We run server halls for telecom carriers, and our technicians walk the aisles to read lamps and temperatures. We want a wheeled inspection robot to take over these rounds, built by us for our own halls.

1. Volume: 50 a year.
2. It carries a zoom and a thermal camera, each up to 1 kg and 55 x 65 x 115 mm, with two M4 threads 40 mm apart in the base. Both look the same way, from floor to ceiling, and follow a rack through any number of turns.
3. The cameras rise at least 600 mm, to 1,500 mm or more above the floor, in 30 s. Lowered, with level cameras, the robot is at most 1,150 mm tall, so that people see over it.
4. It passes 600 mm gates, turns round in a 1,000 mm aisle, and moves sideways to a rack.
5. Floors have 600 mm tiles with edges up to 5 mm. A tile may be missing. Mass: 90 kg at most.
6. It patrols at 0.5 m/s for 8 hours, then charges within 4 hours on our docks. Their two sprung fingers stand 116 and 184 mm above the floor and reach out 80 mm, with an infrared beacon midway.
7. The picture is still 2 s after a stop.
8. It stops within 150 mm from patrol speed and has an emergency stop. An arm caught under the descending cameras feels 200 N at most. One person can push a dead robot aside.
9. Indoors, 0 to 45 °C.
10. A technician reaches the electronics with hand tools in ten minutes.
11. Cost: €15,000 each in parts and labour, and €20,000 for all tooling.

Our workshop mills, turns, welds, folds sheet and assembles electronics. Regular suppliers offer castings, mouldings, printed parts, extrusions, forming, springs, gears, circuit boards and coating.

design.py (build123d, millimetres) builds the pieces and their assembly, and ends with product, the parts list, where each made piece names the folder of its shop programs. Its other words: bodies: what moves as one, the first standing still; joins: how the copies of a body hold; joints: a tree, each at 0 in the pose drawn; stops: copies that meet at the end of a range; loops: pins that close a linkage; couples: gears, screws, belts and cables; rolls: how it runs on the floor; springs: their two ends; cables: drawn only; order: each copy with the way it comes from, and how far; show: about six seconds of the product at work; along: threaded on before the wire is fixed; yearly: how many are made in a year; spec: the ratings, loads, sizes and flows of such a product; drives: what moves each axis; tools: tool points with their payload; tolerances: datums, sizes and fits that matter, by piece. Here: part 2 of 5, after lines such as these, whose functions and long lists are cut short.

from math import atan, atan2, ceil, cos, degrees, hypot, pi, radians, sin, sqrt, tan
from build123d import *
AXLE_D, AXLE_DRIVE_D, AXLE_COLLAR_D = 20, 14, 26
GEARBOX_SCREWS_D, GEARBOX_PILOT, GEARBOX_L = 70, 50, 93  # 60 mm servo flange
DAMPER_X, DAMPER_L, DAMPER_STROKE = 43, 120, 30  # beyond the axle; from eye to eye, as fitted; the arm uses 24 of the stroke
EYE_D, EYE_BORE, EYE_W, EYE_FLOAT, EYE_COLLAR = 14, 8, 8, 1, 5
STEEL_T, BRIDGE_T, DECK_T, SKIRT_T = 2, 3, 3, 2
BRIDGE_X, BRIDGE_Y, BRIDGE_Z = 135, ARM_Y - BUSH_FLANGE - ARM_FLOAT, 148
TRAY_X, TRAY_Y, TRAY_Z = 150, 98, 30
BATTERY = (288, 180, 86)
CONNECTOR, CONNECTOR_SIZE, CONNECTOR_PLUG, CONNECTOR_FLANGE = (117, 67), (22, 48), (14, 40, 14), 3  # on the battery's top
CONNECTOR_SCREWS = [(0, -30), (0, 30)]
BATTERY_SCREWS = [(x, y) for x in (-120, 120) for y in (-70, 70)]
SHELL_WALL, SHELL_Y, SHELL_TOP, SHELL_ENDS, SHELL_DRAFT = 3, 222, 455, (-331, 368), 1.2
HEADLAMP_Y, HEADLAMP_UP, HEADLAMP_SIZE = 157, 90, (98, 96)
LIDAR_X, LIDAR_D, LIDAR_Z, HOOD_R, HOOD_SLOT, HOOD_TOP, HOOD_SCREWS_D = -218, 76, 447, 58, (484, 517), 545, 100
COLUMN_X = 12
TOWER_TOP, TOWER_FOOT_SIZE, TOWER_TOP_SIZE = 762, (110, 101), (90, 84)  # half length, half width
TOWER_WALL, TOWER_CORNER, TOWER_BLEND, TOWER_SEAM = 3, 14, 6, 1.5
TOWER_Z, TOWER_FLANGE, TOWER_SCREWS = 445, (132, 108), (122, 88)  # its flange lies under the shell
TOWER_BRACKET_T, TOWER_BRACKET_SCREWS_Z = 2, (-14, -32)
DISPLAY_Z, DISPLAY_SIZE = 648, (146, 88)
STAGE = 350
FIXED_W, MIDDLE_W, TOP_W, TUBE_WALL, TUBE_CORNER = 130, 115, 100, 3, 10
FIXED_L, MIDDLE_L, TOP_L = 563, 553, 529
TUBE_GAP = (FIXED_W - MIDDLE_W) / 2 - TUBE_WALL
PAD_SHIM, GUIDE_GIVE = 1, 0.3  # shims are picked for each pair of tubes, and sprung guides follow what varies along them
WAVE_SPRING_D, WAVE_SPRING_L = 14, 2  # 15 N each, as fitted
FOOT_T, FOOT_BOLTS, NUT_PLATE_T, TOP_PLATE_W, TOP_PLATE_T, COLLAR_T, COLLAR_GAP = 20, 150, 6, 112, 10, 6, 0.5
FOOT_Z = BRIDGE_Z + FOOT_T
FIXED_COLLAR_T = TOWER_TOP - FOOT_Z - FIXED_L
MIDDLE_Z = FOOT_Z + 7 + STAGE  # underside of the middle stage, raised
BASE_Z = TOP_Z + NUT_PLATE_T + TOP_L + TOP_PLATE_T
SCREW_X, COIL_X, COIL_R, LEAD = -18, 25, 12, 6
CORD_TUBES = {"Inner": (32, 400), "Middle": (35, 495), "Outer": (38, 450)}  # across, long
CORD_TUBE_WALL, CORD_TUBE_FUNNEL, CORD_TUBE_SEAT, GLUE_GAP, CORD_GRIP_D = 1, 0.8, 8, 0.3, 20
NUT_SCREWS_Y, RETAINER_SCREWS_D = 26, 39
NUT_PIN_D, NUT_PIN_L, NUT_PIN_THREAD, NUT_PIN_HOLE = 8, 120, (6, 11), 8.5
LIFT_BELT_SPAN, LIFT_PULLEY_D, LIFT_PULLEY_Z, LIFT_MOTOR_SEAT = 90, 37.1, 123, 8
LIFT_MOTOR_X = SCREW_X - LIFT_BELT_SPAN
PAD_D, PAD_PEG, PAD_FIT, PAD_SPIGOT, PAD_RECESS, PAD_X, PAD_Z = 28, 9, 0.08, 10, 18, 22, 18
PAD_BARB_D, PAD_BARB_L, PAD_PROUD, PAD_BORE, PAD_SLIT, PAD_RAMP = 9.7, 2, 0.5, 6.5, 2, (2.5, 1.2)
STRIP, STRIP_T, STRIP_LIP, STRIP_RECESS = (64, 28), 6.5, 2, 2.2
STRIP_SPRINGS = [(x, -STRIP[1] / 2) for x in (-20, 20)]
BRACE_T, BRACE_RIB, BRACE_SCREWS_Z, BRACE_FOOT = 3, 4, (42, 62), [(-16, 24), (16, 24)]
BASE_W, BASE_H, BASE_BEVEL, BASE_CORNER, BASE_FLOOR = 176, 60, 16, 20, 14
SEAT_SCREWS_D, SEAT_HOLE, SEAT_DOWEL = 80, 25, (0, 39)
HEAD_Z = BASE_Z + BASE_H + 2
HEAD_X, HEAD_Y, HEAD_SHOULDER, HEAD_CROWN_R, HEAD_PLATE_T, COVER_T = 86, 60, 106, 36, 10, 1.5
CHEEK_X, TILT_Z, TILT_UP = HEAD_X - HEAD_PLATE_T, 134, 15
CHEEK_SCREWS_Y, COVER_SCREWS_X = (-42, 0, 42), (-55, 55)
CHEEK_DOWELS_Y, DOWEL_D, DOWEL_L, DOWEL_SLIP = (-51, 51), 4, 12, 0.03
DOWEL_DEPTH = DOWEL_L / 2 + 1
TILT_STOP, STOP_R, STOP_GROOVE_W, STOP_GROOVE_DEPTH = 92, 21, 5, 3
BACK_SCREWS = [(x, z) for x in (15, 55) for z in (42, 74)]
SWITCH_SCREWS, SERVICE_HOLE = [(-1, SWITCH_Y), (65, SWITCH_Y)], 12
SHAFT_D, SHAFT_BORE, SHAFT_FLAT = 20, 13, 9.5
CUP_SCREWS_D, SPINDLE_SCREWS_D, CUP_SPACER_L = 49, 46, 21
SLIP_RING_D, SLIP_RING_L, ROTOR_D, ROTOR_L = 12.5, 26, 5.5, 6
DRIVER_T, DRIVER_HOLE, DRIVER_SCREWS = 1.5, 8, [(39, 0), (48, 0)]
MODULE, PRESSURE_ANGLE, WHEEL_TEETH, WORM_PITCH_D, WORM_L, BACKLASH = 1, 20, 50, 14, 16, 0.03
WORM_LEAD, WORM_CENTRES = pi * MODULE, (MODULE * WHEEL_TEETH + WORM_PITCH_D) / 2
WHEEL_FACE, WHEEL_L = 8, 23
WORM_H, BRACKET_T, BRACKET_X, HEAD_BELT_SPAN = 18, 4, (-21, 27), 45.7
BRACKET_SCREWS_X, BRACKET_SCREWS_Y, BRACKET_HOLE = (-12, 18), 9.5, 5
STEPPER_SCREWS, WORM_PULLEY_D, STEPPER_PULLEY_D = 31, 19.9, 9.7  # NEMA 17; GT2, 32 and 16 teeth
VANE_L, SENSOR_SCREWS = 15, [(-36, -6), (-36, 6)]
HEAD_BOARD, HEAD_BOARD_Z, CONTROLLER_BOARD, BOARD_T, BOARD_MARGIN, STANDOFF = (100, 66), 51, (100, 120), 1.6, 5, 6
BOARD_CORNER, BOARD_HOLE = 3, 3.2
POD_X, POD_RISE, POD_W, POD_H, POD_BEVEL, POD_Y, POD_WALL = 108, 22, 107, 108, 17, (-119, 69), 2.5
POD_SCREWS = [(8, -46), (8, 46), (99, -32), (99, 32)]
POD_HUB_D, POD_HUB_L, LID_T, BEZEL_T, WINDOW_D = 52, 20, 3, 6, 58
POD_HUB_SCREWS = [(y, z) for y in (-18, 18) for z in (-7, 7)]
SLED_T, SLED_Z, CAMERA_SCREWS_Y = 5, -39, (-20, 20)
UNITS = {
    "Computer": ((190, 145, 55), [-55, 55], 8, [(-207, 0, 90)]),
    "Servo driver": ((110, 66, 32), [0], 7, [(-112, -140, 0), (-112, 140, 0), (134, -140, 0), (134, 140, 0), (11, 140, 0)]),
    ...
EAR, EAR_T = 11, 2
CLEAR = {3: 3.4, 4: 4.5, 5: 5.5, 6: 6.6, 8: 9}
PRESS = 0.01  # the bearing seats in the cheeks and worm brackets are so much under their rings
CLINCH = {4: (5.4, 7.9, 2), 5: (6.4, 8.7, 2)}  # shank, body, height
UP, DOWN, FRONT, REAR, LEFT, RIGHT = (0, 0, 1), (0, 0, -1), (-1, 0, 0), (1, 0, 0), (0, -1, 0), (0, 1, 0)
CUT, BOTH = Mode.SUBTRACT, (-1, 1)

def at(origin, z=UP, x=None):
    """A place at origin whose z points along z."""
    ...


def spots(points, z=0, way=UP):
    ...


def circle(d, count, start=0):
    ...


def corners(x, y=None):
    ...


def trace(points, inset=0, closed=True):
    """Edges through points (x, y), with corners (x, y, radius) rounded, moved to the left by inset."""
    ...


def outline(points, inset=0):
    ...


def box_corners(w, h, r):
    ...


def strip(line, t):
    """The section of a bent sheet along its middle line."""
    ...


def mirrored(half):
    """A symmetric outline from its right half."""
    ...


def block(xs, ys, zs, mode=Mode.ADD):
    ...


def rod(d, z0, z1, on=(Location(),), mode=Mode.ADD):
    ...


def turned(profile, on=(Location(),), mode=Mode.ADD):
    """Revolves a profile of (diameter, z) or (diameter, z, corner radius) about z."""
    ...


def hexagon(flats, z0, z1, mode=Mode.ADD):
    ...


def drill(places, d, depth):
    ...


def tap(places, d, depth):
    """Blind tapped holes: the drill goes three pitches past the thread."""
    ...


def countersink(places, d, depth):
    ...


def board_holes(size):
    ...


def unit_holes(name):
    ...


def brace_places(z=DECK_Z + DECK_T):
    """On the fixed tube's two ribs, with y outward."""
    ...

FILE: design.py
def tower_body(inset):
    """The tower's solid form on its flange, smaller by inset."""
    foot, top = TOWER_WALL - inset, TOWER_TOP - TOWER_Z - inset
    ring = lambda size, z: Pos(0, 0, z) * Wire(trace(box_corners(2 * size[0], 2 * size[1], TOWER_CORNER), inset))
    body = Solid.make_loft([ring(TOWER_FOOT_SIZE, foot), ring(TOWER_TOP_SIZE, top)], ruled=True)
    body = body.fillet(6 - inset, body.edges().group_by(Axis.Z)[-1]).fuse(Pos(-150, -150, foot - 10) * Solid.make_box(300, 300, 10))
    return body.fillet(TOWER_BLEND + inset, [e for e in body.edges() if abs(e.center().Z - foot) < 1e-3 and e.length < 250])


def display_place():
    (x0, _), (x1, _), high = TOWER_FOOT_SIZE, TOWER_TOP_SIZE, TOWER_TOP - TOWER_Z - TOWER_WALL
    return at((-x0 - (x1 - x0) * (DISPLAY_Z - TOWER_Z - TOWER_WALL) / high, 0, DISPLAY_Z - TOWER_Z), (-high, 0, x0 - x1), LEFT)


def tower_openings():
    """For the column and the display, as faces outside the tower."""
    column = Pos(0, 0, TOWER_TOP - TOWER_Z) * outline(box_corners(FIXED_W, FIXED_W, TUBE_CORNER), -COLLAR_GAP)
    return column, Plane.YZ.offset(-TOWER_FOOT_SIZE[0]) * Pos(0, DISPLAY_Z - TOWER_Z) * outline(box_corners(DISPLAY_SIZE[0] - 11, DISPLAY_SIZE[1] - 9, 3))


def make_tower():
    """Vacuum formed. It stands on the column's two brackets, and the fixed collar steadies its roof. The wall is drawn at its mean."""
    column, display = tower_openings()
    with BuildPart() as tower:
        add(tower_body(0))
        add(tower_body(TOWER_WALL), mode=CUT)
        with BuildSketch():
            RectangleRounded(2 * TOWER_FLANGE[0], 2 * TOWER_FLANGE[1], TOWER_CORNER + 10)
        extrude(amount=TOWER_TOP, mode=Mode.INTERSECT)
        add([Solid.extrude(column, (0, 0, -TOWER_WALL)), Solid.extrude(display, (25, 0, 0))], mode=CUT)
        drill(spots(corners(*TOWER_SCREWS), TOWER_WALL), 5, TOWER_WALL)
    return tower.part


def tower_bracket_nuts():
    return [(side * TOWER_SCREWS[0], TOWER_SCREWS[1] - FIXED_W / 2 - BRACE_RIB) for side in BOTH]


def make_tower_bracket():
    """Its slots set the tower's roof flush with the fixed collar, however thick the forming leaves it."""
    t = TOWER_BRACKET_T
    with BuildPart() as bracket:
        with BuildSketch(Plane.YZ):
            add(strip([(t / 2, TOWER_BRACKET_SCREWS_Z[1] - 9), (t / 2, -t / 2, 1.5 * t), (30, -t / 2)], t))
        extrude(amount=TOWER_SCREWS[0] + 9, both=True)
        with BuildSketch(Plane.XZ), Locations(*[(0, z) for z in TOWER_BRACKET_SCREWS_Z]):
            SlotCenterToCenter(5, CLEAR[4], rotation=90)
        extrude(amount=-t, mode=CUT)
        drill(spots(tower_bracket_nuts()), CLINCH[4][0], t)
    return bracket.part


def make_lidar_hood():
    """A plinth and a cap, joined by a wall at the rear: the lidar looks out all round the front."""
    d, bore, wall, (low, high), top = 2 * HOOD_R, LIDAR_D + 6, 3, [z - SHELL_TOP for z in HOOD_SLOT], HOOD_TOP - SHELL_TOP
    with BuildPart() as hood:
        turned([(d + 12, 0), (d, 8, 10), (d, top - 7, 6), (d - 40, top, 60), (0, top), (0, top - wall), (d - 40, top - wall, 57), (d - 2 * wall, top - 9.5, 3), (d - 2 * wall, 0)])
        turned([(bore, low - wall), (d - wall, low - wall), (d - wall, high + wall), (bore, high + wall)])
        with BuildSketch(Plane.XZ):
            add(outline([(-d, low), (36, low, 14), (36, high, 14), (-d, high)]))
        extrude(amount=d, both=True, mode=CUT)
        rod(14, 0, low - wall, spots(circle(HOOD_SCREWS_D, 3)))
        drill(spots(circle(HOOD_SCREWS_D, 3), 0, DOWN), 5, 10)
    return hood.part


HEADLAMP_DEPTH, HEADLAMP_RIM, LENS_T = 14, 2, 2


def make_headlamp_housing():
    w, h = HEADLAMP_SIZE
    with BuildPart() as housing:
        with BuildSketch():
            RectangleRounded(w, h, 6)
        extrude(amount=HEADLAMP_RIM)
        with BuildSketch():
            RectangleRounded(w - 8, h - 8, 4)
        extrude(amount=-HEADLAMP_DEPTH)
        with BuildSketch(Plane.XY.offset(HEADLAMP_RIM)):
            RectangleRounded(w - 11, h - 11, 3)
        extrude(amount=-LENS_T, mode=CUT)
        with BuildSketch():
            RectangleRounded(w - 16, h - 16, 2)
        extrude(amount=2 - HEADLAMP_DEPTH, mode=CUT)
        drill(spots([(0, -28)]), 9, HEADLAMP_DEPTH)
    return housing.part


def make_headlamp_lens():
    with BuildPart() as lens:
        with BuildSketch():
            RectangleRounded(HEADLAMP_SIZE[0] - 11.6, HEADLAMP_SIZE[1] - 11.6, 3)
        extrude(amount=LENS_T)
    return lens.part


# ---------------------------------------------------------------- column


def tube_screws(w):
    """In the solid corners of the extrusion, half way through them."""
    return corners(round(w / 2 - TUBE_CORNER + (TUBE_CORNER - 4.5) / sqrt(2), 1))


def tube_bore(w, inset=0):
    a = w / 2 - TUBE_WALL
    cut = w - 2 * TUBE_CORNER + (TUBE_CORNER - 9) * sqrt(2) - a
    return outline([(x, y, 2) for x, y in ((a, -cut), (a, cut), (cut, a), (-cut, a), (-a, cut), (-a, -cut), (-cut, -a), (cut, -a))], inset)


def tube_faces(w, x, z):
    return [Rot(0, 0, turn) * at((w / 2, x, z), REAR) for turn in (0, 90, 180, 270)]


def make_tube(w, length, top_thread, pads):
    """Extruded, with two fine grooves along each face."""
    with BuildPart() as tube:
        with BuildSketch():
            RectangleRounded(w, w, TUBE_CORNER)
            add(tube_bore(w), mode=CUT)
            with PolarLocations(w / 2 + 0.9, 4):
                with Locations((0, -6), (0, 6)):
                    Circle(1.5, mode=CUT)
        extrude(amount=length)
        tap(spots(tube_screws(w), 0, DOWN), 4, 14)
        tap(spots(tube_screws(w), length), top_thread, 12)
        if pads:
            drill([place for x in (-PAD_X, PAD_X) for place in tube_faces(w, x, PAD_Z)], PAD_PEG, TUBE_WALL)
    return tube.part


MAGNET_D, LIMIT_SCREWS, LIMIT_BODY = 6, (12, 22), (-7, 28, 7)  # the switch: from, to, thick
LIMIT_Z = [MIDDLE_Z + NUT_PLATE_T + PAD_Z + up for up in (-STAGE - 6, 6)]  # they answer 9 mm off the magnet, 3 mm before the stops


def make_fixed_tube():
    """Two outer ribs give the screws of the braces and the tower's brackets their thread."""
    screws = [place * at((0, 0, z), RIGHT) for places, heights in ((brace_places(), BRACE_SCREWS_Z), (brace_places(TOWER_Z), TOWER_BRACKET_SCREWS_Z)) for place in places for z in heights]
    with BuildPart() as tube:
        add(make_tube(FIXED_W, FIXED_L, 3, False))
        for side in BOTH:
            block((-12, 12), sorted((side * (FIXED_W / 2 - 1), side * (FIXED_W / 2 + BRACE_RIB))), (0, FIXED_L))
        drill([Pos(-COLUMN_X, 0, -FOOT_Z) * place for place in screws], 4, TUBE_WALL + BRACE_RIB)
        drill([at((FIXED_W / 2, 0, z - FOOT_Z + up), REAR) for z in LIMIT_Z for up in LIMIT_SCREWS], 3, TUBE_WALL)
    return tube.part


def make_middle_tube():
    with BuildPart() as tube:
        add(make_tube(MIDDLE_W, MIDDLE_L, 3, True))
        drill([at((MIDDLE_W / 2, 0, PAD_Z), REAR)], MAGNET_D + 0.1, TUBE_WALL)
    return tube.part


def make_top_tube():
    return make_tube(TOP_W, TOP_L, 4, True)


PAD_NECK_L = GUIDE_GIVE + PAD_SHIM + TUBE_WALL + PAD_PROUD
PAD_PEG_L = PAD_NECK_L + PAD_BARB_L


def pad_head(give):
    """Its rim is a ramp, for the mouth of the next tube."""
    h, (run, rise) = TUBE_GAP - PAD_SHIM - give, PAD_RAMP
    return [(PAD_D, 0), (PAD_D, h - rise), (PAD_D - 2 * run, h), (0, h)]


def make_guide_pad():
    """Pegged on a shim into the lower end of a tube, it slides in the next."""
    peg, tip = PAD_PEG + PAD_FIT, -PAD_SHIM - TUBE_WALL
    with BuildPart() as pad:
        turned([(0, tip), (peg - 1, tip), (peg, tip + 0.5), (peg, 0), *pad_head(0)])
    return pad.part


def sprung_pad_blank():
    peg = PAD_PEG - PAD_FIT
    barb = [(PAD_PEG - 0.6, -PAD_PEG_L), (PAD_BARB_D, -PAD_NECK_L - 0.3), (PAD_BARB_D, -PAD_NECK_L), (peg, -PAD_NECK_L)]
    return [(0, 0), (PAD_BORE, 0), (PAD_BORE, -PAD_PEG_L), *barb, (peg, 0), *pad_head(GUIDE_GIVE)]


def make_sprung_pad():
    """A wave spring lies in its back. Its slit peg slides in the tube's wall and snaps behind it, so that it keeps spring and shim, and stands only 0.5 proud until the next tube is on."""
    with BuildPart() as pad:
        turned(sprung_pad_blank())
        turned([(PAD_SPIGOT, 0), (PAD_RECESS, 0), (PAD_RECESS, WAVE_SPRING_L - GUIDE_GIVE), (PAD_SPIGOT, WAVE_SPRING_L - GUIDE_GIVE)], mode=CUT)
        with BuildSketch():
            for turn in (0, 90):
                Rectangle(PAD_RECESS, PAD_SLIT, rotation=turn)
        extrude(amount=-PAD_PEG_L, mode=CUT)
    return pad.part


def make_guide_strip(give=0):
    """It hangs by its lip in a tube's mouth, on a shim, and guides the next tube; with give, on two wave springs. Its y is up and its z points out of the bore."""
    (w, h), face = STRIP, -TUBE_GAP
    with BuildPart() as guide:
        block((-w / 2, w / 2), (-h, STRIP_LIP), (face, -PAD_SHIM - give))
        block((5 - w / 2, w / 2 - 5), (0, STRIP_LIP), (face, face + STRIP_T))
        if give:
            drill(spots(STRIP_SPRINGS, -PAD_SHIM), WAVE_SPRING_D + 0.4, WAVE_SPRING_L)
    return guide.part


def make_collar(w, t):
    """It caps a tube, closes the gap round the next, and traps the four guide strips' lips."""
    window = w - 2 * (TUBE_WALL + TUBE_GAP - COLLAR_GAP - GUIDE_GIVE)
    with BuildPart() as collar:
        with BuildSketch():
            RectangleRounded(w, w, TUBE_CORNER)
            RectangleRounded(window, window, TUBE_CORNER, mode=CUT)
        extrude(amount=t)
        with BuildSketch():
            for turn in (0, 90):
                Rectangle(w, STRIP[0] + 0.4, rotation=turn)
        extrude(amount=STRIP_RECESS, mode=CUT)
        countersink(spots(tube_screws(w), t), 3, t)
    return collar.part


def make_fixed_collar():
    """It rises through the tower's roof as a smooth throat, so that the middle collar passes no edge."""
    return make_collar(FIXED_W, FIXED_COLLAR_T)


def make_middle_collar():
    return make_collar(MIDDLE_W, COLLAR_T)


def make_cord_tube(name):
    """Three of these telescope with the column and keep the spring cords off the screws and the floors; the mouth is a funnel."""
    d, length = CORD_TUBES[name]
    bore = d - 2 * CORD_TUBE_WALL
    with BuildPart() as tube:
        turned([(bore, 0), (d, 0), (d, length), (bore + 2 * CORD_TUBE_FUNNEL, length), (bore, length - CORD_TUBE_FUNNEL)])
    return tube.part


def make_nut_plate(w, nut_d, screw_d, cord_tube):
    """The floor of a moving tube, with holes for its nut and its cord tube."""
    t = NUT_PLATE_T
    with BuildPart() as plate:
        with BuildSketch():
            RectangleRounded(w, w, TUBE_CORNER)
        extrude(amount=t)
        drill(spots([(SCREW_X, 0)], t), nut_d, t)
        drill(spots([(COIL_X, 0)], t), CORD_TUBES[cord_tube][0] + GLUE_GAP, t)
        drill(spots([(SCREW_X, side * NUT_SCREWS_Y) for side in BOTH], t), screw_d, t)
        drill(spots(tube_screws(w), t), CLEAR[4], t)
    return plate.part


def make_middle_floor():
    return make_nut_plate(MIDDLE_W, 28.4, 5, "Middle")


def make_top_floor():
    return make_nut_plate(TOP_W, 38.4, NUT_PIN_HOLE, "Outer")


def make_top_plate():
    """The head's seat: four M6 on an 80 circle, a dowel and a 25 hole."""
    t = TOP_PLATE_T
    with BuildPart() as plate:
        with BuildSketch():
            RectangleRounded(TOP_PLATE_W, TOP_PLATE_W, TUBE_CORNER)
        extrude(amount=t)
        drill(spots([(0, 0)], t), SEAT_HOLE, t)
        drill(spots(circle(SEAT_SCREWS_D, 4, 45), t), 6, t)
        drill(spots([SEAT_DOWEL], t), DOWEL_D, t)
        countersink(spots(tube_screws(TOP_W), t), 4, t)
    return plate.part


def lift_motor_screws():
    return [(LIFT_MOTOR_X + x, y) for x, y in circle(GEARBOX_SCREWS_D, 4, 45)]


def retainer_screws():
    return [(SCREW_X + x, y) for x, y in circle(RETAINER_SCREWS_D, 3, 60)]


def make_column_foot():
    """It seats the screw's two 7001 bearings and the lift motor, which slides to tension the belt."""
    a, nose, step = FOOT_BOLTS / 2 + 12, LIFT_MOTOR_X - 35, LIFT_MOTOR_X + 34
    with BuildPart() as foot:
        with BuildSketch():
            add(outline([(a, -a, 12), (a, a, 12), (-a, a, 12), (-a, 36, 10), (nose, 36, 8), (nose, -36, 8), (-a, -36, 10), (-a, -a, 12)]))
        extrude(amount=FOOT_T)
        with BuildSketch(Plane.XY.offset(LIFT_MOTOR_SEAT)):
            add(outline([(nose - 1, -50), (step, -50, 10), (step, 50, 10), (nose - 1, 50)]))
        extrude(amount=FOOT_T, mode=CUT)
        with BuildSketch():
            with Locations((LIFT_MOTOR_X, 0)):
                SlotCenterToCenter(4, GEARBOX_PILOT + 0.2)
            with Locations(*lift_motor_screws()):
                SlotCenterToCenter(4, CLEAR[5])
            with Locations((0, -39), (0, 39)):
                RectangleRounded(90, 26, 10)
        extrude(amount=FOOT_T, mode=CUT)
        turned([(0, 0), (23, 0), (23, FOOT_T - 16), (28, FOOT_T - 16), (28, FOOT_T), (0, FOOT_T)], spots([(SCREW_X, 0)]), CUT)
        tap(spots(retainer_screws(), FOOT_T), 4, 9)
        drill(spots([(COIL_X, 0)], FOOT_T), CORD_TUBES["Inner"][0] + GLUE_GAP, CORD_TUBE_SEAT)
        drill(spots([(COIL_X, 0)], FOOT_T), CORD_GRIP_D, FOOT_T)  # the cords' plugs pass it
        drill(spots(corners(FOOT_BOLTS / 2), FOOT_T), CLEAR[8], FOOT_T)
        drill(spots(tube_screws(FIXED_W), FOOT_T), CLEAR[4], FOOT_T)
        drill(spots(tube_screws(FIXED_W), 0, DOWN), 8, 6)
    return foot.part


def make_bearing_retainer():
    with BuildPart() as retainer:
        turned([(23, 0), (51, 0), (51, STEEL_T), (23, STEEL_T)])
        drill(spots(circle(RETAINER_SCREWS_D, 3, 60), STEEL_T), CLEAR[4], STEEL_T)
    return retainer.part


def make_column_brace():
    """It steadies the fixed tube on the deck."""
    t = BRACE_T
    with BuildPart() as brace:
        with BuildSketch(Plane.YZ):
            add(strip([(t / 2, BRACE_SCREWS_Z[1] + 10), (t / 2, t / 2, 1.5 * t), (34, t / 2)], t))
        extrude(amount=26, both=True)
        drill([at((0, t, z), RIGHT) for z in BRACE_SCREWS_Z], 5.5, t)
        drill(spots(BRACE_FOOT, t), 5.5, t)
    return brace.part


# ---------------------------------------------------------------- head
# The head's z starts under its floor; x is the tilt axis and y the way it looks.

SPINDLE_Z, CUP_BEARING_Z = BASE_Z + BASE_FLOOR - HEAD_Z, (1 - CUP_SPACER_L - 7, 1)  # two 6804, 20 x 32 x 7
VANE_Z, SPINDLE_TIP = CUP_BEARING_Z[1] + 7, SPINDLE_Z - BASE_FLOOR - 6
LOCKNUT_Z = VANE_Z + VANE_L + WHEEL_L
SPINDLE_THREAD_END, SPINDLE_END, SLIP_RING_SCREW_Z, SPINDLE_BORE = LOCKNUT_Z + 7, LOCKNUT_Z + 14, LOCKNUT_Z + 10.5, SLIP_RING_D + 0.1
DRIVER_Z = SPINDLE_END + 2.5
PAN_FLAT, TILT_FLATS, TILT_SHAFT_X = (VANE_Z + 3, LOCKNUT_Z - 4), (62, 104), POD_X - 2.5


def make_pan_base():
    h, bevel = BASE_H, BASE_BEVEL
    with BuildPart() as base:
        with BuildSketch():
            RectangleRounded(BASE_W, BASE_W, BASE_CORNER)
        extrude(amount=h)
        chamfer(base.edges().group_by(Axis.Z)[-1], bevel)
        for w, r, depth in ((BASE_W - 8, BASE_CORNER - 4, h - bevel - 2), (BASE_W - 2 * bevel - 2, 10, h - 5)):  # hollow underneath
            with BuildSketch():
                RectangleRounded(w, w, r)
                Circle(48, mode=CUT)
            extrude(amount=depth, mode=CUT)
        drill(spots([(0, 0)], h), 63, h - BASE_FLOOR)
        drill(spots([(0, 0)], h), SEAT_HOLE, h)
        drill(spots(circle(SEAT_SCREWS_D, 4, 45), h), CLEAR[6], h)
        drill(spots(circle(SEAT_SCREWS_D, 4, 45), h), 11, 28)
        drill(spots(circle(SPINDLE_SCREWS_D, 4), BASE_FLOOR), 4, BASE_FLOOR)
        drill(spots([SEAT_DOWEL], 0, DOWN), 4.1, 8)
    return base.part


def make_pan_spindle():
    """Fixed and hollow. Its pilot centres the base on the top plate and takes the head's plug (M16 x 1.5); its neck holds the slip ring."""
    d, neck, z, tip, end = SHAFT_D, SHAFT_D - 1.6, SPINDLE_Z, SPINDLE_TIP, SPINDLE_THREAD_END
    plug_seat = [(SPINDLE_BORE, tip + 14.5), (14.5, tip + 14.5), (14.5, tip + 10), (16, tip + 10), (16, tip)]
    with BuildPart() as spindle:
        turned([*plug_seat, (SEAT_HOLE - 1, tip), (SEAT_HOLE - 0.04, tip + 0.5), (SEAT_HOLE - 0.04, z), (58, z), (58, z + 6), (23.5, z + 6), (23.5, CUP_BEARING_Z[0]), (d, CUP_BEARING_Z[0]),
                (d, LOCKNUT_Z - 2), (neck, LOCKNUT_Z - 2), (neck, LOCKNUT_Z), (d, LOCKNUT_Z), (d, end - 0.8), (neck, end), (neck, SPINDLE_END), (SPINDLE_BORE, SPINDLE_END)])
        block((-d, d), (-d, -SHAFT_FLAT), PAN_FLAT, CUT)
        drill(spots(circle(SPINDLE_SCREWS_D, 4), z + 6), CLEAR[4], 6)
        drill([at((0, -d / 2, SLIP_RING_SCREW_Z), LEFT)], 3, d / 2)
    return spindle.part


def make_slip_ring_driver():
    """It reaches over the worm wheel and turns the slip ring's rotor through a rubber grommet."""
    t, x = DRIVER_T, 31
    low, high = HEAD_PLATE_T + t / 2, DRIVER_Z + t / 2
    with BuildPart() as arm:
        with BuildSketch(Plane.XZ):
            add(strip([(DRIVER_SCREWS[1][0] + 5, low), (x, low, 1.5 * t), (x, high, 1.5 * t), (-8, high)], t))
        extrude(amount=7.5, both=True)
        drill(spots(DRIVER_SCREWS, HEAD_PLATE_T + t), 3.8, t)
        drill(spots([(0, 0)], DRIVER_Z + t), DRIVER_HOLE, t)
    return arm.part


CUP_FOOT, CUP_FLANGE, CUP_GROOVE = CUP_BEARING_Z[0] - 4, 8, (33.7, 1.3)  # the groove of DIN 472 32
CUP_CLIP = (2.4, 1.15)  # wall, thickness; it has no lugs, and clears the spindle's shoulder by 2.7


def make_bearing_cup():
    low, top, (groove_d, groove_w) = CUP_BEARING_Z[0], HEAD_PLATE_T, CUP_GROOVE
    with BuildPart() as cup:
        turned([(33, CUP_FOOT), (40, CUP_FOOT), (40, -CUP_FLANGE), (58, -CUP_FLANGE), (58, 0), (37.96, 0), (37.96, top - 0.5), (37, top), (27, top), (27, VANE_Z), (32, VANE_Z),
                (32, low), (groove_d, low), (groove_d, low - groove_w), (32, low - groove_w), (32, CUP_FOOT + 0.5)])
        drill(spots(circle(CUP_SCREWS_D, 4, 45)), 4, CUP_FLANGE)
    return cup.part


PAN_DRIVE = Pos(0, WORM_CENTRES, HEAD_PLATE_T + WORM_H)
TILT_DRIVE = at((CHEEK_X - WORM_H, 0, TILT_Z - WORM_CENTRES), FRONT, LEFT)
FLOOR_Y = HEAD_Y - COVER_T - 0.1


def make_head_floor():
    t = HEAD_PLATE_T
    with BuildPart() as floor:
        block((-CHEEK_X, CHEEK_X), (-FLOOR_Y, FLOOR_Y), (0, t))
        drill(spots([(0, 0)], t), 38, t)
        countersink(spots(circle(CUP_SCREWS_D, 4, 45), t), 4, t)
        drill(spots([(x, WORM_CENTRES + BRACKET_SCREWS_Y) for x in BRACKET_SCREWS_X], t), 4, t)
        drill(spots(SENSOR_SCREWS + SWITCH_SCREWS + DRIVER_SCREWS, t), 3, t)
        drill(spots(circle(SEAT_SCREWS_D, 1, 225), t), SERVICE_HOLE, t)  # turned over each of the base's four screws, it lets the head come off whole
        tap([at((side * CHEEK_X, y, t / 2), (side, 0, 0)) for side in BOTH for y in CHEEK_SCREWS_Y], 4, 12)
        drill([at((side * CHEEK_X, y, t / 2), (side, 0, 0)) for side in BOTH for y in CHEEK_DOWELS_Y], DOWEL_D, DOWEL_DEPTH)
        tap([at((x, side * FLOOR_Y, t / 2), (0, side, 0)) for side in BOTH for x in COVER_SCREWS_X], 3, 8)
    return floor.part


def head_profile():
    """The head seen along the tilt axis: upright sides, sloping shoulders and a round crown."""
    rise = TILT_Z - HEAD_SHOULDER
    slope = atan2(rise, HEAD_Y) + atan(HEAD_CROWN_R / sqrt(HEAD_Y**2 + rise**2 - HEAD_CROWN_R**2))
    return mirrored([(HEAD_Y, 0), (HEAD_Y, HEAD_SHOULDER, 4.5), (0, HEAD_SHOULDER + HEAD_Y * tan(slope), HEAD_CROWN_R)])


COVER_LAP = 5


def cheek_place(side):
    """A cheek's z points outward from its inner face; its y is up."""
    return at((side * CHEEK_X, 0, 0), (side, 0, 0), (0, side, 0))


def sensor_place():
    return at((0, TILT_Z, 0), DOWN, RIGHT)


def make_cheek(side):
    t, profile, inset = HEAD_PLATE_T, head_profile(), COVER_T + 0.1
    swing = TILT_STOP - degrees((STOP_GROOVE_W - DOWEL_D) / 2 / STOP_R)
    with BuildPart() as cheek:
        with BuildSketch(Plane.XY.offset(COVER_LAP)):
            add(outline(profile))
        extrude(amount=t - COVER_LAP)
        with BuildSketch():  # the cover lies in this rebate
            add(outline([(p[0], -inset) if p[1] == 0 else p for p in profile], inset))
        extrude(amount=COVER_LAP)
        turned([(0, 0), (32 - PRESS, 0), (32 - PRESS, 7), (24.6, 7), (24.6, t), (0, t)], spots([(0, TILT_Z)]), CUT)
        drill(spots([(y, HEAD_PLATE_T / 2) for y in CHEEK_SCREWS_Y], t), CLEAR[4], t)
        drill(spots([(y, HEAD_PLATE_T / 2) for y in CHEEK_DOWELS_Y], 0, DOWN), DOWEL_D + DOWEL_SLIP, DOWEL_DEPTH)  # they line up the two bearing seats
        with BuildSketch(Plane((0, TILT_Z, t))):  # the pod hub's stop pin runs in this groove
            SlotArc(Edge.make_circle(STOP_R, start_angle=90 - swing, end_angle=90 + swing), STOP_GROOVE_W)
        extrude(amount=-STOP_GROOVE_DEPTH, mode=CUT)
        if side > 0:
            drill(spots([(-x, TILT_Z - WORM_CENTRES - BRACKET_SCREWS_Y) for x in BRACKET_SCREWS_X], t), 4, t)
        else:
            drill([sensor_place() * Pos(x, y, 0) for x, y in SENSOR_SCREWS], 3, t)
            drill(spots([(x, HEAD_BOARD_Z + y) for x, y in board_holes(HEAD_BOARD)], t), 3, t)
    return cheek.part


def back_screws(depth=0):
    return [at((x, depth - HEAD_Y, z), LEFT) for x, z in BACK_SCREWS]


def make_head_cover():
    t = COVER_T
    with BuildPart() as cover:
        with BuildSketch(Plane.YZ):
            inner, outer = trace(head_profile(), t, False), trace(head_profile(), 0, False)
            add(Face(Wire([*outer, Edge.make_line(outer[-1] @ 1, inner[-1] @ 1), *inner[::-1], Edge.make_line(inner[0] @ 0, outer[0] @ 0)])))
        extrude(amount=CHEEK_X + COVER_LAP - 0.3, both=True)
        drill([at((x, side * HEAD_Y, HEAD_PLATE_T / 2), (0, side, 0)) for side in BOTH for x in COVER_SCREWS_X], 3.8, t)
        drill(back_screws(), 3.8, t)
    return cover.part


def make_worm_bracket():
    """It carries a worm, which lies along x through the origin, and above it the stepper. Wide holes let it slide up to the wheel, to set the mesh."""
    t, (far, near), span = BRACKET_T, BRACKET_X, HEAD_BELT_SPAN
    with BuildPart() as bracket:
        with BuildSketch(Plane.XZ):
            add(strip([(far - t / 2, 15), (far - t / 2, t / 2 - WORM_H, 1.5 * t), (near + t / 2, t / 2 - WORM_H, 1.5 * t), (near + t / 2, span - 22)], t))
        extrude(amount=15, both=True)
        with BuildSketch(Plane.YZ.offset(near)):
            with Locations((0, span)):
                RectangleRounded(44, 46, 4)
                SlotCenterToCenter(2, 22.4, rotation=90, mode=CUT)  # NEMA 17 pilot and holes, slotted to tension the belt
                with Locations(*corners(STEPPER_SCREWS / 2)):
                    SlotCenterToCenter(2, CLEAR[3], rotation=90, mode=CUT)
        extrude(amount=t)
        drill([at((near + t, 0, 0), REAR)], 19 - PRESS, near - far + 2 * t)
        drill(spots([(x, side * BRACKET_SCREWS_Y) for x in BRACKET_SCREWS_X for side in BOTH], -WORM_H, DOWN), BRACKET_HOLE, t)
    return bracket.part


WORM_JOURNALS = (BRACKET_X[0] - BRACKET_T + 4.5, BRACKET_X[1] + BRACKET_T - 4.5)  # inner faces of two F698, 8 x 19 x 6
WORM_ENDS, WORM_FLAT = (WORM_JOURNALS[0] - 13.5, WORM_JOURNALS[1] + 24), (WORM_JOURNALS[1] + 8.5, WORM_JOURNALS[1] + 16)
WORM_CLIP, WORM_CLIP_T = (WORM_JOURNALS[1] + 5.8, WORM_JOURNALS[1] + 6.9), 0.9
WORM_RELIEF, WORM_NUT_PITCH = (WORM_JOURNALS[0] - 7, WORM_JOURNALS[0] - 5.5), 0.75  # a lock nut, set to 0.2 N m, draws the clip home: no end play
WORM_TIP_D, WORM_ROOT_D = WORM_PITCH_D + 2 * MODULE, WORM_PITCH_D - 2.5 * MODULE
WORM_ROOT_W = WORM_LEAD / 2 - 2.5 * MODULE * tan(radians(PRESSURE_ANGLE)) + BACKLASH


def worm_blank(d=WORM_TIP_D):
    (a, b), (start, end), half, slack = WORM_JOURNALS, WORM_ENDS, WORM_L / 2, 0.5
    rim = [(10, -half), (d, -half), (d, half), (10, half)] if d else []
    relief, clip = [[(8, near), (7, near), (7, far), (8, far)] for near, far in (WORM_RELIEF, WORM_CLIP)]
    return [(0, start), (7, start), (8, start + 0.5), *relief, (8, a + slack), (10, a + slack), *rim, (10, b), (8, b), *clip, (8, end - 0.5), (7, end), (0, end)]


def make_worm():
    """Single start, right-handed, self-locking."""
    half = WORM_L / 2
    root, top = WORM_ROOT_D / 2, WORM_TIP_D / 2 + 0.2
    mouth = WORM_ROOT_W / 2 + (top - root) * tan(radians(PRESSURE_ANGLE))
    groove = Plane.XZ * outline([(root, -WORM_ROOT_W / 2), (top, -mouth), (top, mouth), (root, WORM_ROOT_W / 2)])
    turn = Solid.sweep(groove, Wire([Edge.make_helix(WORM_LEAD, WORM_LEAD, root)]), is_frenet=True)
    with BuildPart() as worm:
        rod(WORM_TIP_D, -half, half, [Rot(0, 0, 100)])
        for k in range(-3, 3):
            add(Pos(0, 0, k * WORM_LEAD) * turn, mode=CUT, clean=False)
        turned(worm_blank(None))
        block((3.5, 5), (-5, 5), WORM_FLAT, CUT)
    return worm.part


WHEEL_HUB_D, WHEEL_SET_SCREW_Z = 32, 15

def worm_wheel_teeth(z):
    """The teeth at z from the middle of the face: involutes that mate with the worm's section there."""
    r, worm_r, slope, advance = MODULE * WHEEL_TEETH / 2, WORM_PITCH_D / 2, tan(radians(PRESSURE_ANGLE)), WORM_LEAD / 2 / pi
    reach = hypot(worm_r, z)
    root, throat = [WORM_CENTRES - sqrt((worm_r + more * MODULE) ** 2 - z**2) for more in (1.25, -1)]
    tip, middle, half = min(throat, r + 1.5 * MODULE), advance * atan(z / worm_r), WORM_LEAD / 4 + (reach - worm_r) * slope

    def flank(at_r, k, side):
        lean = slope * worm_r / reach - side * advance * z / reach**2
        roll = sqrt((at_r / r) ** 2 * (1 + lean**2) - 1)
        return Vector(at_r, 0, z).rotate(Axis.Z, 360 * k / WHEEL_TEETH + degrees(middle / r + side * (half / r + lean - atan(lean) - roll + atan(roll))))

    radii, edges = (root, (root + tip) / 2, tip), []
    for k in range(WHEEL_TEETH):
        edges += [Edge.make_three_point_arc(*[flank(x, k, -1) for x in radii]), Edge.make_line(flank(tip, k, -1), flank(tip, k, 1)),
                  Edge.make_three_point_arc(*[flank(x, k, 1) for x in radii[::-1]]), Edge.make_line(flank(root, k, 1), flank(root, k + 1, -1))]
    return Wire(edges)


def make_worm_wheel():
    """A stock bronze wheel whose throat wraps the worm, so that they touch along a line."""
    rim = [(WHEEL_HUB_D, 1), (WHEEL_HUB_D + 2, 1), (WHEEL_HUB_D + 2, 1 + WHEEL_FACE), (WHEEL_HUB_D, 1 + WHEEL_FACE)]
    bore = [(SHAFT_D + 1, WHEEL_L), (SHAFT_D + 0.02, WHEEL_L - 0.5), (SHAFT_D + 0.02, 0.5), (SHAFT_D + 1, 0)]
    with BuildPart() as wheel:
        add(Solid.make_loft([Pos(0, 0, 1 + WHEEL_FACE / 2) * worm_wheel_teeth(k * WHEEL_FACE / 4) for k in range(-2, 3)]))
        rod(WHEEL_HUB_D, 0, WHEEL_L, mode=CUT)
        turned([(WHEEL_HUB_D, 0), *rim, (WHEEL_HUB_D, WHEEL_L - 1), (23.5, WHEEL_L - 1), (23.5, WHEEL_L), *bore])
        drill([at((0, -WHEEL_HUB_D / 2, WHEEL_SET_SCREW_Z), LEFT)], 6, WHEEL_HUB_D / 2)
    return wheel.part


VANE_D, VANE_HUB_D, VANE_BLADE, VANE_SET_SCREW_Z = 47, 29, (9.4, 10.6), 6.2


def make_home_vane():
    """A collar with half a disc: the slot sensor tells on which side of home the axis stands."""
    low, high = VANE_BLADE
    with BuildPart() as vane:
        bore = [(SHAFT_D + 1, VANE_L), (SHAFT_D + 0.03, VANE_L - 0.5), (SHAFT_D + 0.03, 0.5), (SHAFT_D + 1, 0)]
        turned([(23.5, 0), (23.5, 3), (VANE_HUB_D, 3), (VANE_HUB_D, VANE_L), *bore])
        with BuildSketch(Plane.XY.offset(low)):
            Circle(VANE_D / 2)
            Circle(VANE_HUB_D / 2 - 1, mode=CUT)
            split(bisect_by=Plane.YZ)
        extrude(amount=high - low)
        drill([at((0, -VANE_HUB_D / 2, VANE_SET_SCREW_Z), LEFT)], 4, VANE_HUB_D / 2)
    return vane.part


SHAFT_WINDOW = (-34, 30, 10)  # the camera leads enter here, led by their 7 mm plugs: middle, length, width


def tilt_flats():
    return sorted(sorted((side * a, side * b)) for side in BOTH for a, b in ((TILT_FLATS[0], CHEEK_X - 3), (HEAD_X + 7, TILT_FLATS[1])))


def make_tilt_shaft():
    """Hollow, with flats for the wheel, the vane and the pod hubs."""
    d, end = SHAFT_D, TILT_SHAFT_X
    with BuildPart() as shaft:
        turned([(SHAFT_BORE, -end), (d - 1, -end), (d, 0.5 - end), (d, end - 0.5), (d - 1, end), (SHAFT_BORE, end)])
        for flat in tilt_flats():
            block((-d, d), (-d, -SHAFT_FLAT), flat, CUT)
        with BuildSketch(Plane((0, 0, SHAFT_WINDOW[0]), UP, LEFT)):
            SlotOverall(*SHAFT_WINDOW[1:])
        extrude(amount=d, mode=CUT)
    return shaft.part


def make_pod_hub():
    """Its z points out along the tilt axis, to the pod's wall at z = 0; its y is up."""
    back = -POD_HUB_L
    with BuildPart() as hub:
        turned([(SHAFT_BORE, 0), (SHAFT_BORE, -2.5), (SHAFT_D + 0.03, -2.5), (SHAFT_D + 0.03, back + 3), (29, back + 3), (29, back), (POD_HUB_D - 2, back), (POD_HUB_D, back + 1), (POD_HUB_D, 0)])
        drill(spots(POD_HUB_SCREWS), CLEAR[4], POD_HUB_L)
        drill(spots(POD_HUB_SCREWS, back, DOWN), 7.5, 7.5)
        drill(spots([(0, STOP_R)], back, DOWN), DOWEL_D, DOWEL_L - 3)  # the stop pin
        drill([at((0, -POD_HUB_D / 2, back / 2), LEFT)], 6, POD_HUB_D / 2)
    return hub.part


def pod_outline(inset=0):
    """From the face on the hub outward; the outer edges are bevelled."""
    w, h, b = POD_W, POD_H / 2, POD_BEVEL
    return outline([(0, -h, 5), (w - b, -h, 8), (w, b - h, 8), (w, h - b, 8), (w - b, h, 8), (0, h, 5)], inset)


def make_pod_tube(side):
    """Extruded, with four screw bosses. Its z runs from the rear lid to the bezel."""
    length = POD_Y[1] - POD_Y[0]
    with BuildPart() as tube:
        with BuildSketch():
            add(pod_outline())
            add(pod_outline(POD_WALL), mode=CUT)
            with Locations(*POD_SCREWS):
                Circle(4.5)
            for x, y in POD_SCREWS:  # webs from the bosses to the wall
                with Locations((x - 4 if x < POD_W / 2 else x + 3.5, y)):
                    Rectangle(6, 4)
        extrude(amount=length)
        tap([*spots(POD_SCREWS, 0, DOWN), *spots(POD_SCREWS, length)], 4, 11)
        drill([at((0, z - POD_RISE, y - POD_Y[0]), FRONT) for y, z in POD_HUB_SCREWS], CLEAR[4], POD_WALL)
        drill([at((0, -POD_RISE, -POD_Y[0]), FRONT)], SHAFT_BORE, POD_WALL)
        if side > 0:
            mirror(about=Plane.YZ, mode=Mode.REPLACE)
    return tube.part


def make_pod_lid():
    with BuildPart() as lid:
        with BuildSketch():
            add(pod_outline())
        extrude(amount=LID_T)
        drill(spots(POD_SCREWS, LID_T), CLEAR[4], LID_T)
    return lid.part


def make_pod_bezel():
    """The window is bonded into its back."""
    with BuildPart() as bezel:
        with BuildSketch():
            add(pod_outline())
        extrude(amount=BEZEL_T)
        turned([(0, 0), (WINDOW_D + 0.3, 0), (WINDOW_D + 0.3, 3), (WINDOW_D - 6, 3), (WINDOW_D - 6, BEZEL_T - 2), (WINDOW_D - 2, BEZEL_T), (0, BEZEL_T)], spots([(POD_W / 2, 0)]), CUT)
        drill(spots(POD_SCREWS, BEZEL_T), CLEAR[4], BEZEL_T)
    return bezel.part


SLED = (70, 40, 70)  # angle stock 70 x 40 x 5, and its length


def make_camera_sled():
    """The hub's screws draw it against the pod's wall."""
    (w, h, length), t = SLED, SLED_T
    with BuildPart() as sled:
        with BuildSketch():
            add(outline([(0, 0), (w, 0), (w, t), (t, t), (t, h), (0, h)]))
        extrude(amount=length / 2, both=True)
        drill([at((0, z - POD_RISE - SLED_Z, y), FRONT) for y, z in POD_HUB_SCREWS], 4, t)
        drill([at((0, -POD_RISE - SLED_Z, 0), FRONT)], SHAFT_BORE, t)
        drill([at((POD_W / 2 - POD_WALL, 0, y), LEFT) for y in CAMERA_SCREWS_Y], CLEAR[4], t)
    return sled.part


def make_board(size):
    with BuildPart() as board:
        with BuildSketch():
            RectangleRounded(*size, BOARD_CORNER)
        extrude(amount=BOARD_T)
        drill(spots(board_holes(size), BOARD_T), BOARD_HOLE, BOARD_T)
    return board.part


def make_controller_board():
    """Processor, CAN, switch inputs and lamp outputs."""
    return make_board(CONTROLLER_BOARD)


def make_head_board():
    """Processor, CAN and two stepper drivers."""
    return make_board(HEAD_BOARD)


# ---------------------------------------------------------------- standard parts

SCREW_HEADS = {  # across, high, key
    "ISO4762": {3: (5.5, 3, 2.5), 4: (7, 4, 3), 5: (8.5, 5, 4), 6: (10, 6, 5), 8: (13, 8, 6)},
    "ISO7380": {3: (5.7, 1.65, 2), 4: (7.6, 2.2, 2.5), 5: (9.5, 2.75, 3), 6: (10.5, 3.3, 4)},
    "ISO10642": {3: (6.72, 0, 2), 4: (8.96, 0, 2.5), 5: (11.2, 0, 3)},
    "ISO4026": {3: (3, 0, 1.5), 4: (4, 0, 2), 6: (6, 0, 3)},
}


def make_screw(standard, d, length):
    head, high, key = SCREW_HEADS[standard][d]
    crown = {"ISO4762": [(d, 0), (head, 0), (head, 0.9 * high), (0.9 * head, high)], "ISO7380": [(d, 0), (head, 0), (head, 0.15 * high), (0.85 * head, 0.65 * high), (0.55 * head, high)],
             "ISO10642": [(d, (d - head) / 2), (head, 0)], "ISO4026": [(d, 0)]}[standard]
    with BuildPart() as screw:
        turned([(0, -length), (0.8 * d, -length), (d, 0.1 * d - length), *crown, (0, high)])
        hexagon(key, high - 0.4 * d, high, CUT)
    return screw.part


def make_nut(d, flats, high, collar=0):
    with BuildPart() as nut:
        hexagon(flats, 0, high)
        if collar:
            rod(0.94 * flats, high, high + collar)
        rod(d, 0, high + collar, mode=CUT)
    return nut.part


def make_round(*profile):
    """A round bought part, from its profile."""
    with BuildPart() as part:
        turned(profile)
    return part.part


def make_ring(inner, outer, z0, z1):
    return make_round((inner, z0), (outer, z0), (outer, z1), (inner, z1))


def make_race(inner, outer, z0, z1):
    """A bearing's ring, with its edges broken."""
    c = 0.3
    return make_round((inner + 2 * c, z0), (outer - 2 * c, z0), (outer, z0 + c), (outer, z1 - c), (outer - 2 * c, z1), (inner + 2 * c, z1), (inner, z1 - c), (inner, z0 + c))


def make_bush(bore, d, length, flange_d, flange):
    """Its flange lies on z = 0."""
    return make_round((bore, flange - length), (d, flange - length), (d, 0), (flange_d, 0), (flange_d, flange), (bore, flange))


def make_grommet(bore, hole, t, lip, rim):
    """In a sheet from z = -t to 0."""
    return make_round((bore, lip), (bore, -t - lip), (hole + 3, -t - lip), (hole + 3, -t), (hole, -t), (hole, 0), (rim, 0), (rim, lip))


def make_clinch_nut(d):
    shank, body, high = CLINCH[d]
    return make_round((d, -0.9), (shank, -0.9), (shank, 0), (body, 0), (body, high), (d, high))


def make_shoulder_screw(d, length, thread, thread_length, head, high, key):
    with BuildPart() as screw:
        turned([(0, -length - thread_length), (thread, -length - thread_length), (thread, -length), (d - 0.02, -length), (d - 0.02, 0), (head, 0), (head, high - 0.5), (head - 1, high), (0, high)])
        hexagon(key, 0.3 * high, high, CUT)
    return screw.part


def make_clip(inner, outer, t, gap):
    with BuildPart() as clip:
        turned([(inner, 0), (outer, 0), (outer, t), (inner, t)])
        block((0, outer), (-gap / 2, gap / 2), (0, t), CUT)
    return clip.part


def make_dowel(d):
    return make_round((0, 0), (d - 0.8, 0), (d, 0.4), (d, DOWEL_L - 0.4), (d - 0.8, DOWEL_L), (0, DOWEL_L))


def make_key(width, length):
    with BuildPart() as key:
        with BuildSketch():
            SlotOverall(length, width)
        extrude(amount=width)
    return key.part


def make_standoff():
    with BuildPart() as standoff:
        hexagon(5, 0, STANDOFF)
        rod(3, -4, 0)
        drill(spots([(0, 0)], STANDOFF), 3, 5)
    return standoff.part


def make_pulley(d, bore, hub_d, hub_l, width, screw_d, screw_z):
    """A flanged timing pulley; its set screw lies along +x."""
    rim, end = d + 5, hub_l + width + 2
    with BuildPart() as pulley:
        hub = [(bore + 2.5, 0), (bore + 2.5, 0.5), (hub_d, 0.5), (hub_d, hub_l)] if hub_l else []
        turned([(bore, 0), *hub, (rim, hub_l), (rim, hub_l + 1), (d, hub_l + 1), (d, end - 1), (rim, end - 1), (rim, end), (bore, end)])
        drill([at((rim / 2, 0, screw_z), REAR)], screw_d, rim / 2)
    return pulley.part


def make_belt(d1, d2, span, t, width):
    """Round a pulley of d1 at the origin and one of d2 along +x."""
    lean = (d1 - d2) / 2 / span
    def loop(more):
        a, b = [[Vector(x + (d / 2 + more) * lean, side * (d / 2 + more) * sqrt(1 - lean**2)) for side in BOTH] for x, d in ((0, d1), (span, d2))]
        return Wire([Edge.make_line(a[0], b[0]), Edge.make_three_point_arc(b[0], (span + d2 / 2 + more, 0), b[1]), Edge.make_line(b[1], a[1]), Edge.make_three_point_arc(a[1], (-d1 / 2 - more, 0), a[0])])
    with BuildPart() as belt:
        extrude(Face(loop(t), [loop(0)]), amount=width, dir=UP)
    return belt.part



WHEEL_MOTOR_SOCKET, LIFT_MOTOR_H = (122, 0, -25), 185
LIFT_KEY_W, LIFT_KEY_FLOOR = 4, 5


def make_wheel_gearmotor():
    """Its motor stands along x; a 60 flange with a 50 pilot and four M5 on 70."""
    axis = -GEARBOX_L + 30
    with BuildPart() as case:
        block((-30, 30), (-30, 30), (-12, 0))
        block((-30, 30), (-30, 30), (-GEARBOX_L, axis + 30))
        rod(58, axis + 30, -12)
        rod(GEARBOX_PILOT, 0, 3)
        rod(56, 30, 42, [at((0, 0, axis), REAR)])
        with BuildSketch(Plane((42, 0, axis), RIGHT, REAR)):
            RectangleRounded(60, 60, 8)
        extrude(amount=113)
        x, _, z = WHEEL_MOTOR_SOCKET
        block((x - 11, x + 11), (-8, 8), (axis + 30, z))
        turned([(0, 3), (0, -34), (26.2, -34), (26.2, -2), (30, -2), (30, 3)], mode=CUT)
        drill(spots(circle(GEARBOX_SCREWS_D, 4, 45)), 5, 12)
    return case.part


def make_gearbox_output():
    with BuildPart() as output:
        turned([(AXLE_DRIVE_D, -33.9), (26, -33.9), (26, -2), (AXLE_DRIVE_D, -2)])
        block((-9.3, 0), (-2.5, 2.5), (-34, -2), CUT)
    return output.part


DAMPER_NECK, DAMPER_ROD_D, DAMPER_BODY_D = 13, 6, 15


def damper_eye(z):
    eye = [at((0, 0, z), RIGHT)]
    rod(EYE_D, -EYE_W / 2, EYE_W / 2, eye)
    rod(EYE_BORE, -EYE_W / 2, EYE_W / 2, eye, CUT)


def make_damper():
    """It stands along z, from its rod's eye at z = 0 to its own."""
    mouth, top = DAMPER_NECK + DAMPER_STROKE / 2, DAMPER_L - DAMPER_NECK
    with BuildPart() as damper:
        turned([(0, mouth), (DAMPER_BODY_D, mouth, 1), (DAMPER_BODY_D, top, 2), (7, top), (7, DAMPER_L), (0, DAMPER_L)])
        rod(DAMPER_ROD_D + 0.06, mouth, DAMPER_L / 2 + DAMPER_STROKE / 2, mode=CUT)
        damper_eye(DAMPER_L)
    return damper.part


def make_damper_rod():
    with BuildPart() as piston:
        turned([(0, 0), (7, 0), (7, DAMPER_NECK), (DAMPER_ROD_D, DAMPER_NECK), (DAMPER_ROD_D, DAMPER_L / 2), (0, DAMPER_L / 2)])
        damper_eye(0)
    return piston.part


def make_lift_gearmotor():
    with BuildPart() as case:
        block((-30, 30), (-30, 30), (0, 12))
        rod(58, 12, 68)
        rod(GEARBOX_PILOT, -3, 0)
        with BuildSketch(Plane.XY.offset(68)):
            RectangleRounded(60, 60, 8)
        extrude(amount=LIFT_MOTOR_H - 76)
        block((-11, 11), (-8, 8), (LIFT_MOTOR_H - 8, LIFT_MOTOR_H))
        rod(14.1, -3, 20, mode=CUT)
        drill(spots(circle(GEARBOX_SCREWS_D, 4, 45), 0, DOWN), 5, 12)
    return case.part


def make_motor_shaft(d, z0, z1, flat_to):
    with BuildPart() as shaft:
        rod(d, z0, z1)
        block((d / 2 - 0.5, d), (-d, d), (z0, flat_to), CUT)
    return shaft.part


def make_stepper():
    """NEMA 17; its face is at z = 0 and its shaft points to -z."""
    with BuildPart() as case:
        with BuildSketch():
            Rectangle(42.3, 42.3)
            chamfer(vertices(), 4)
        extrude(amount=34)
        rod(22, -2, 0)
        block((-26, -21), (-8, 8), (24, 33))
        rod(5.1, -2, 20, mode=CUT)
        drill(spots(corners(STEPPER_SCREWS / 2), 0, DOWN), 3, 6)
    return case.part


def make_lower_screw():
    """Tr16 x 6 (P3) with a long keyway, which turns the hollow screw; its collar and end washer are the lift's stops."""
    low, top = LIFT_PULLEY_Z - FOOT_Z, MIDDLE_Z - FOOT_Z + 46
    with BuildPart() as screw:
        turned([(0, low), (10, low), (10, low + 21), (12, low + 21), (12, 0), (16, 0), (16, 1), (22, 1), (22, 7), (16, 7), (16, top), (20, top), (20, top + 4), (0, top + 4)])
        block((4.5, 6), (-6, 6), (low, low + 18), CUT)
        block((-9, -LIFT_KEY_FLOOR), (-LIFT_KEY_W / 2, LIFT_KEY_W / 2), (25, top), CUT)
    return screw.part


def nut_flange(z0, z1, hole):
    flange_ = outline([(21, -NUT_SCREWS_Y - 6, 20), (21, NUT_SCREWS_Y + 6, 20), (-21, NUT_SCREWS_Y + 6, 20), (-21, -NUT_SCREWS_Y - 6, 20)])
    add(Solid.extrude(Pos(0, 0, z0) * flange_, (0, 0, z1 - z0)))
    drill(spots([(0, side * NUT_SCREWS_Y) for side in BOTH], z1), hole, z1 - z0)


def make_lower_nut():
    """A bronze nut. The hollow screw's foot turns captive in it, and its top is the greased thrust face."""
    with BuildPart() as nut:
        nut_flange(NUT_PLATE_T, NUT_PLATE_T + 6, CLEAR[5])
        turned([(0, 0), (28, 0), (28, NUT_PLATE_T), (41, NUT_PLATE_T), (41, 36), (0, 36)])
        turned([(0, 0), (16.1, 0), (16.1, 21.9), (29.2, 21.9), (29.2, 24.1), (25.1, 24.1), (25.1, 36), (0, 36)], mode=CUT)
    return nut.part


def make_hollow_screw():
    """Tr30 x 6 (P3), which leaves a wall of 2.75 under the thread; its key slides in the lower screw's keyway."""
    top, key = 46 + STAGE + 24, LIFT_KEY_W / 2 - 0.03
    with BuildPart() as screw:
        turned([(16.1, 22), (29, 22), (29, 24), (25, 24), (25, 36), (36, 36), (36, 38), (30, 38), (30, top), (36, top), (36, top + 6), (21, top + 6), (21, 46), (16.1, 46)])
        block((-9, -LIFT_KEY_FLOOR - 0.1), (-key, key), (24, 44))
    return screw.part


def make_upper_nut():
    """The cone on its boss leads it back into the floor after a free run."""
    with BuildPart() as nut:
        nut_flange(-8, 0, NUT_PIN_THREAD[0])
        turned([(0, 0), (38, 0), (38, 20), (34, 24), (0, 24)])
        rod(30.1, -8, 24, mode=CUT)
    return nut.part


def socket_spot(name, k):
    """Sockets that don't go into one row stand in two."""
    (length, _, _), _, count, _ = UNITS[name]
    rows = ceil(12.5 * count / (length - 2 * EAR))
    across = ceil(count / rows)
    return (k % across - (across - 1) / 2) * (length - 2 * EAR) / across, (k // across - (rows - 1) / 2) * 28


SOCKET_H = 7


def make_unit(name):
    """A cased unit with cooling grooves, keyed sockets on top and a mounting ear at each end."""
    (length, width, high), _, count, _ = UNITS[name]
    with BuildPart() as unit:
        for long, thick in ((length, EAR_T), (length - 2 * EAR, high)):
            with BuildSketch():
                RectangleRounded(long, width, 3)
            extrude(amount=thick)
        if name in ("Computer", "Servo driver", "Converter"):
            with BuildSketch(Plane.XY.offset(high)):
                with Locations(*[(0, side * y) for side in BOTH for y in range(14, width // 2 - 3, 7)]):
                    Rectangle(length, 4)
            extrude(amount=-8, mode=CUT)
        with BuildSketch(Plane.XY.offset(high)):
            with Locations(*[socket_spot(name, k) for k in range(count)]):
                Rectangle(11, 14)
        extrude(amount=SOCKET_H)
        if name == "Router":  # aerials
            rod(10, high, high + 85, spots([(-30, 22), (30, 22)]))
        drill(spots(unit_holes(name), EAR_T), CLEAR[4], EAR_T)
    return unit.part


def make_battery():
    with BuildPart() as battery:
        with BuildSketch():
            RectangleRounded(*BATTERY[:2], 6)
        extrude(amount=BATTERY[2])
        with BuildSketch(Plane((*CONNECTOR, BATTERY[2]))):
            RectangleRounded(*CONNECTOR_PLUG[:2], 4)
        extrude(amount=CONNECTOR_PLUG[2])
        chamfer(battery.edges().group_by(Axis.Z)[-1], 3)
        drill(spots(BATTERY_SCREWS, 0, DOWN), 5, 10)
    return battery.part


def make_battery_socket():
    """It hangs through the bridge by its flange, and the battery's plug rises into it."""
    (w, h, high), top = CONNECTOR_PLUG, TRAY_Z + STEEL_T + BATTERY[2] - BRIDGE_Z
    with BuildPart() as housing:
        with BuildSketch():
            RectangleRounded(CONNECTOR_SIZE[0], 2 * CONNECTOR_SCREWS[1][1] + 10, 3)
        extrude(amount=CONNECTOR_FLANGE)
        with BuildSketch():
            RectangleRounded(*CONNECTOR_SIZE, 3)
        extrude(amount=top + 2)
        with BuildSketch(Plane.XY.offset(top)):
            RectangleRounded(w + 0.4, h + 0.4, 4)
        extrude(amount=high, mode=CUT)
        drill(spots(CONNECTOR_SCREWS, CONNECTOR_FLANGE), CLEAR[4], CONNECTOR_FLANGE)
    return housing.part
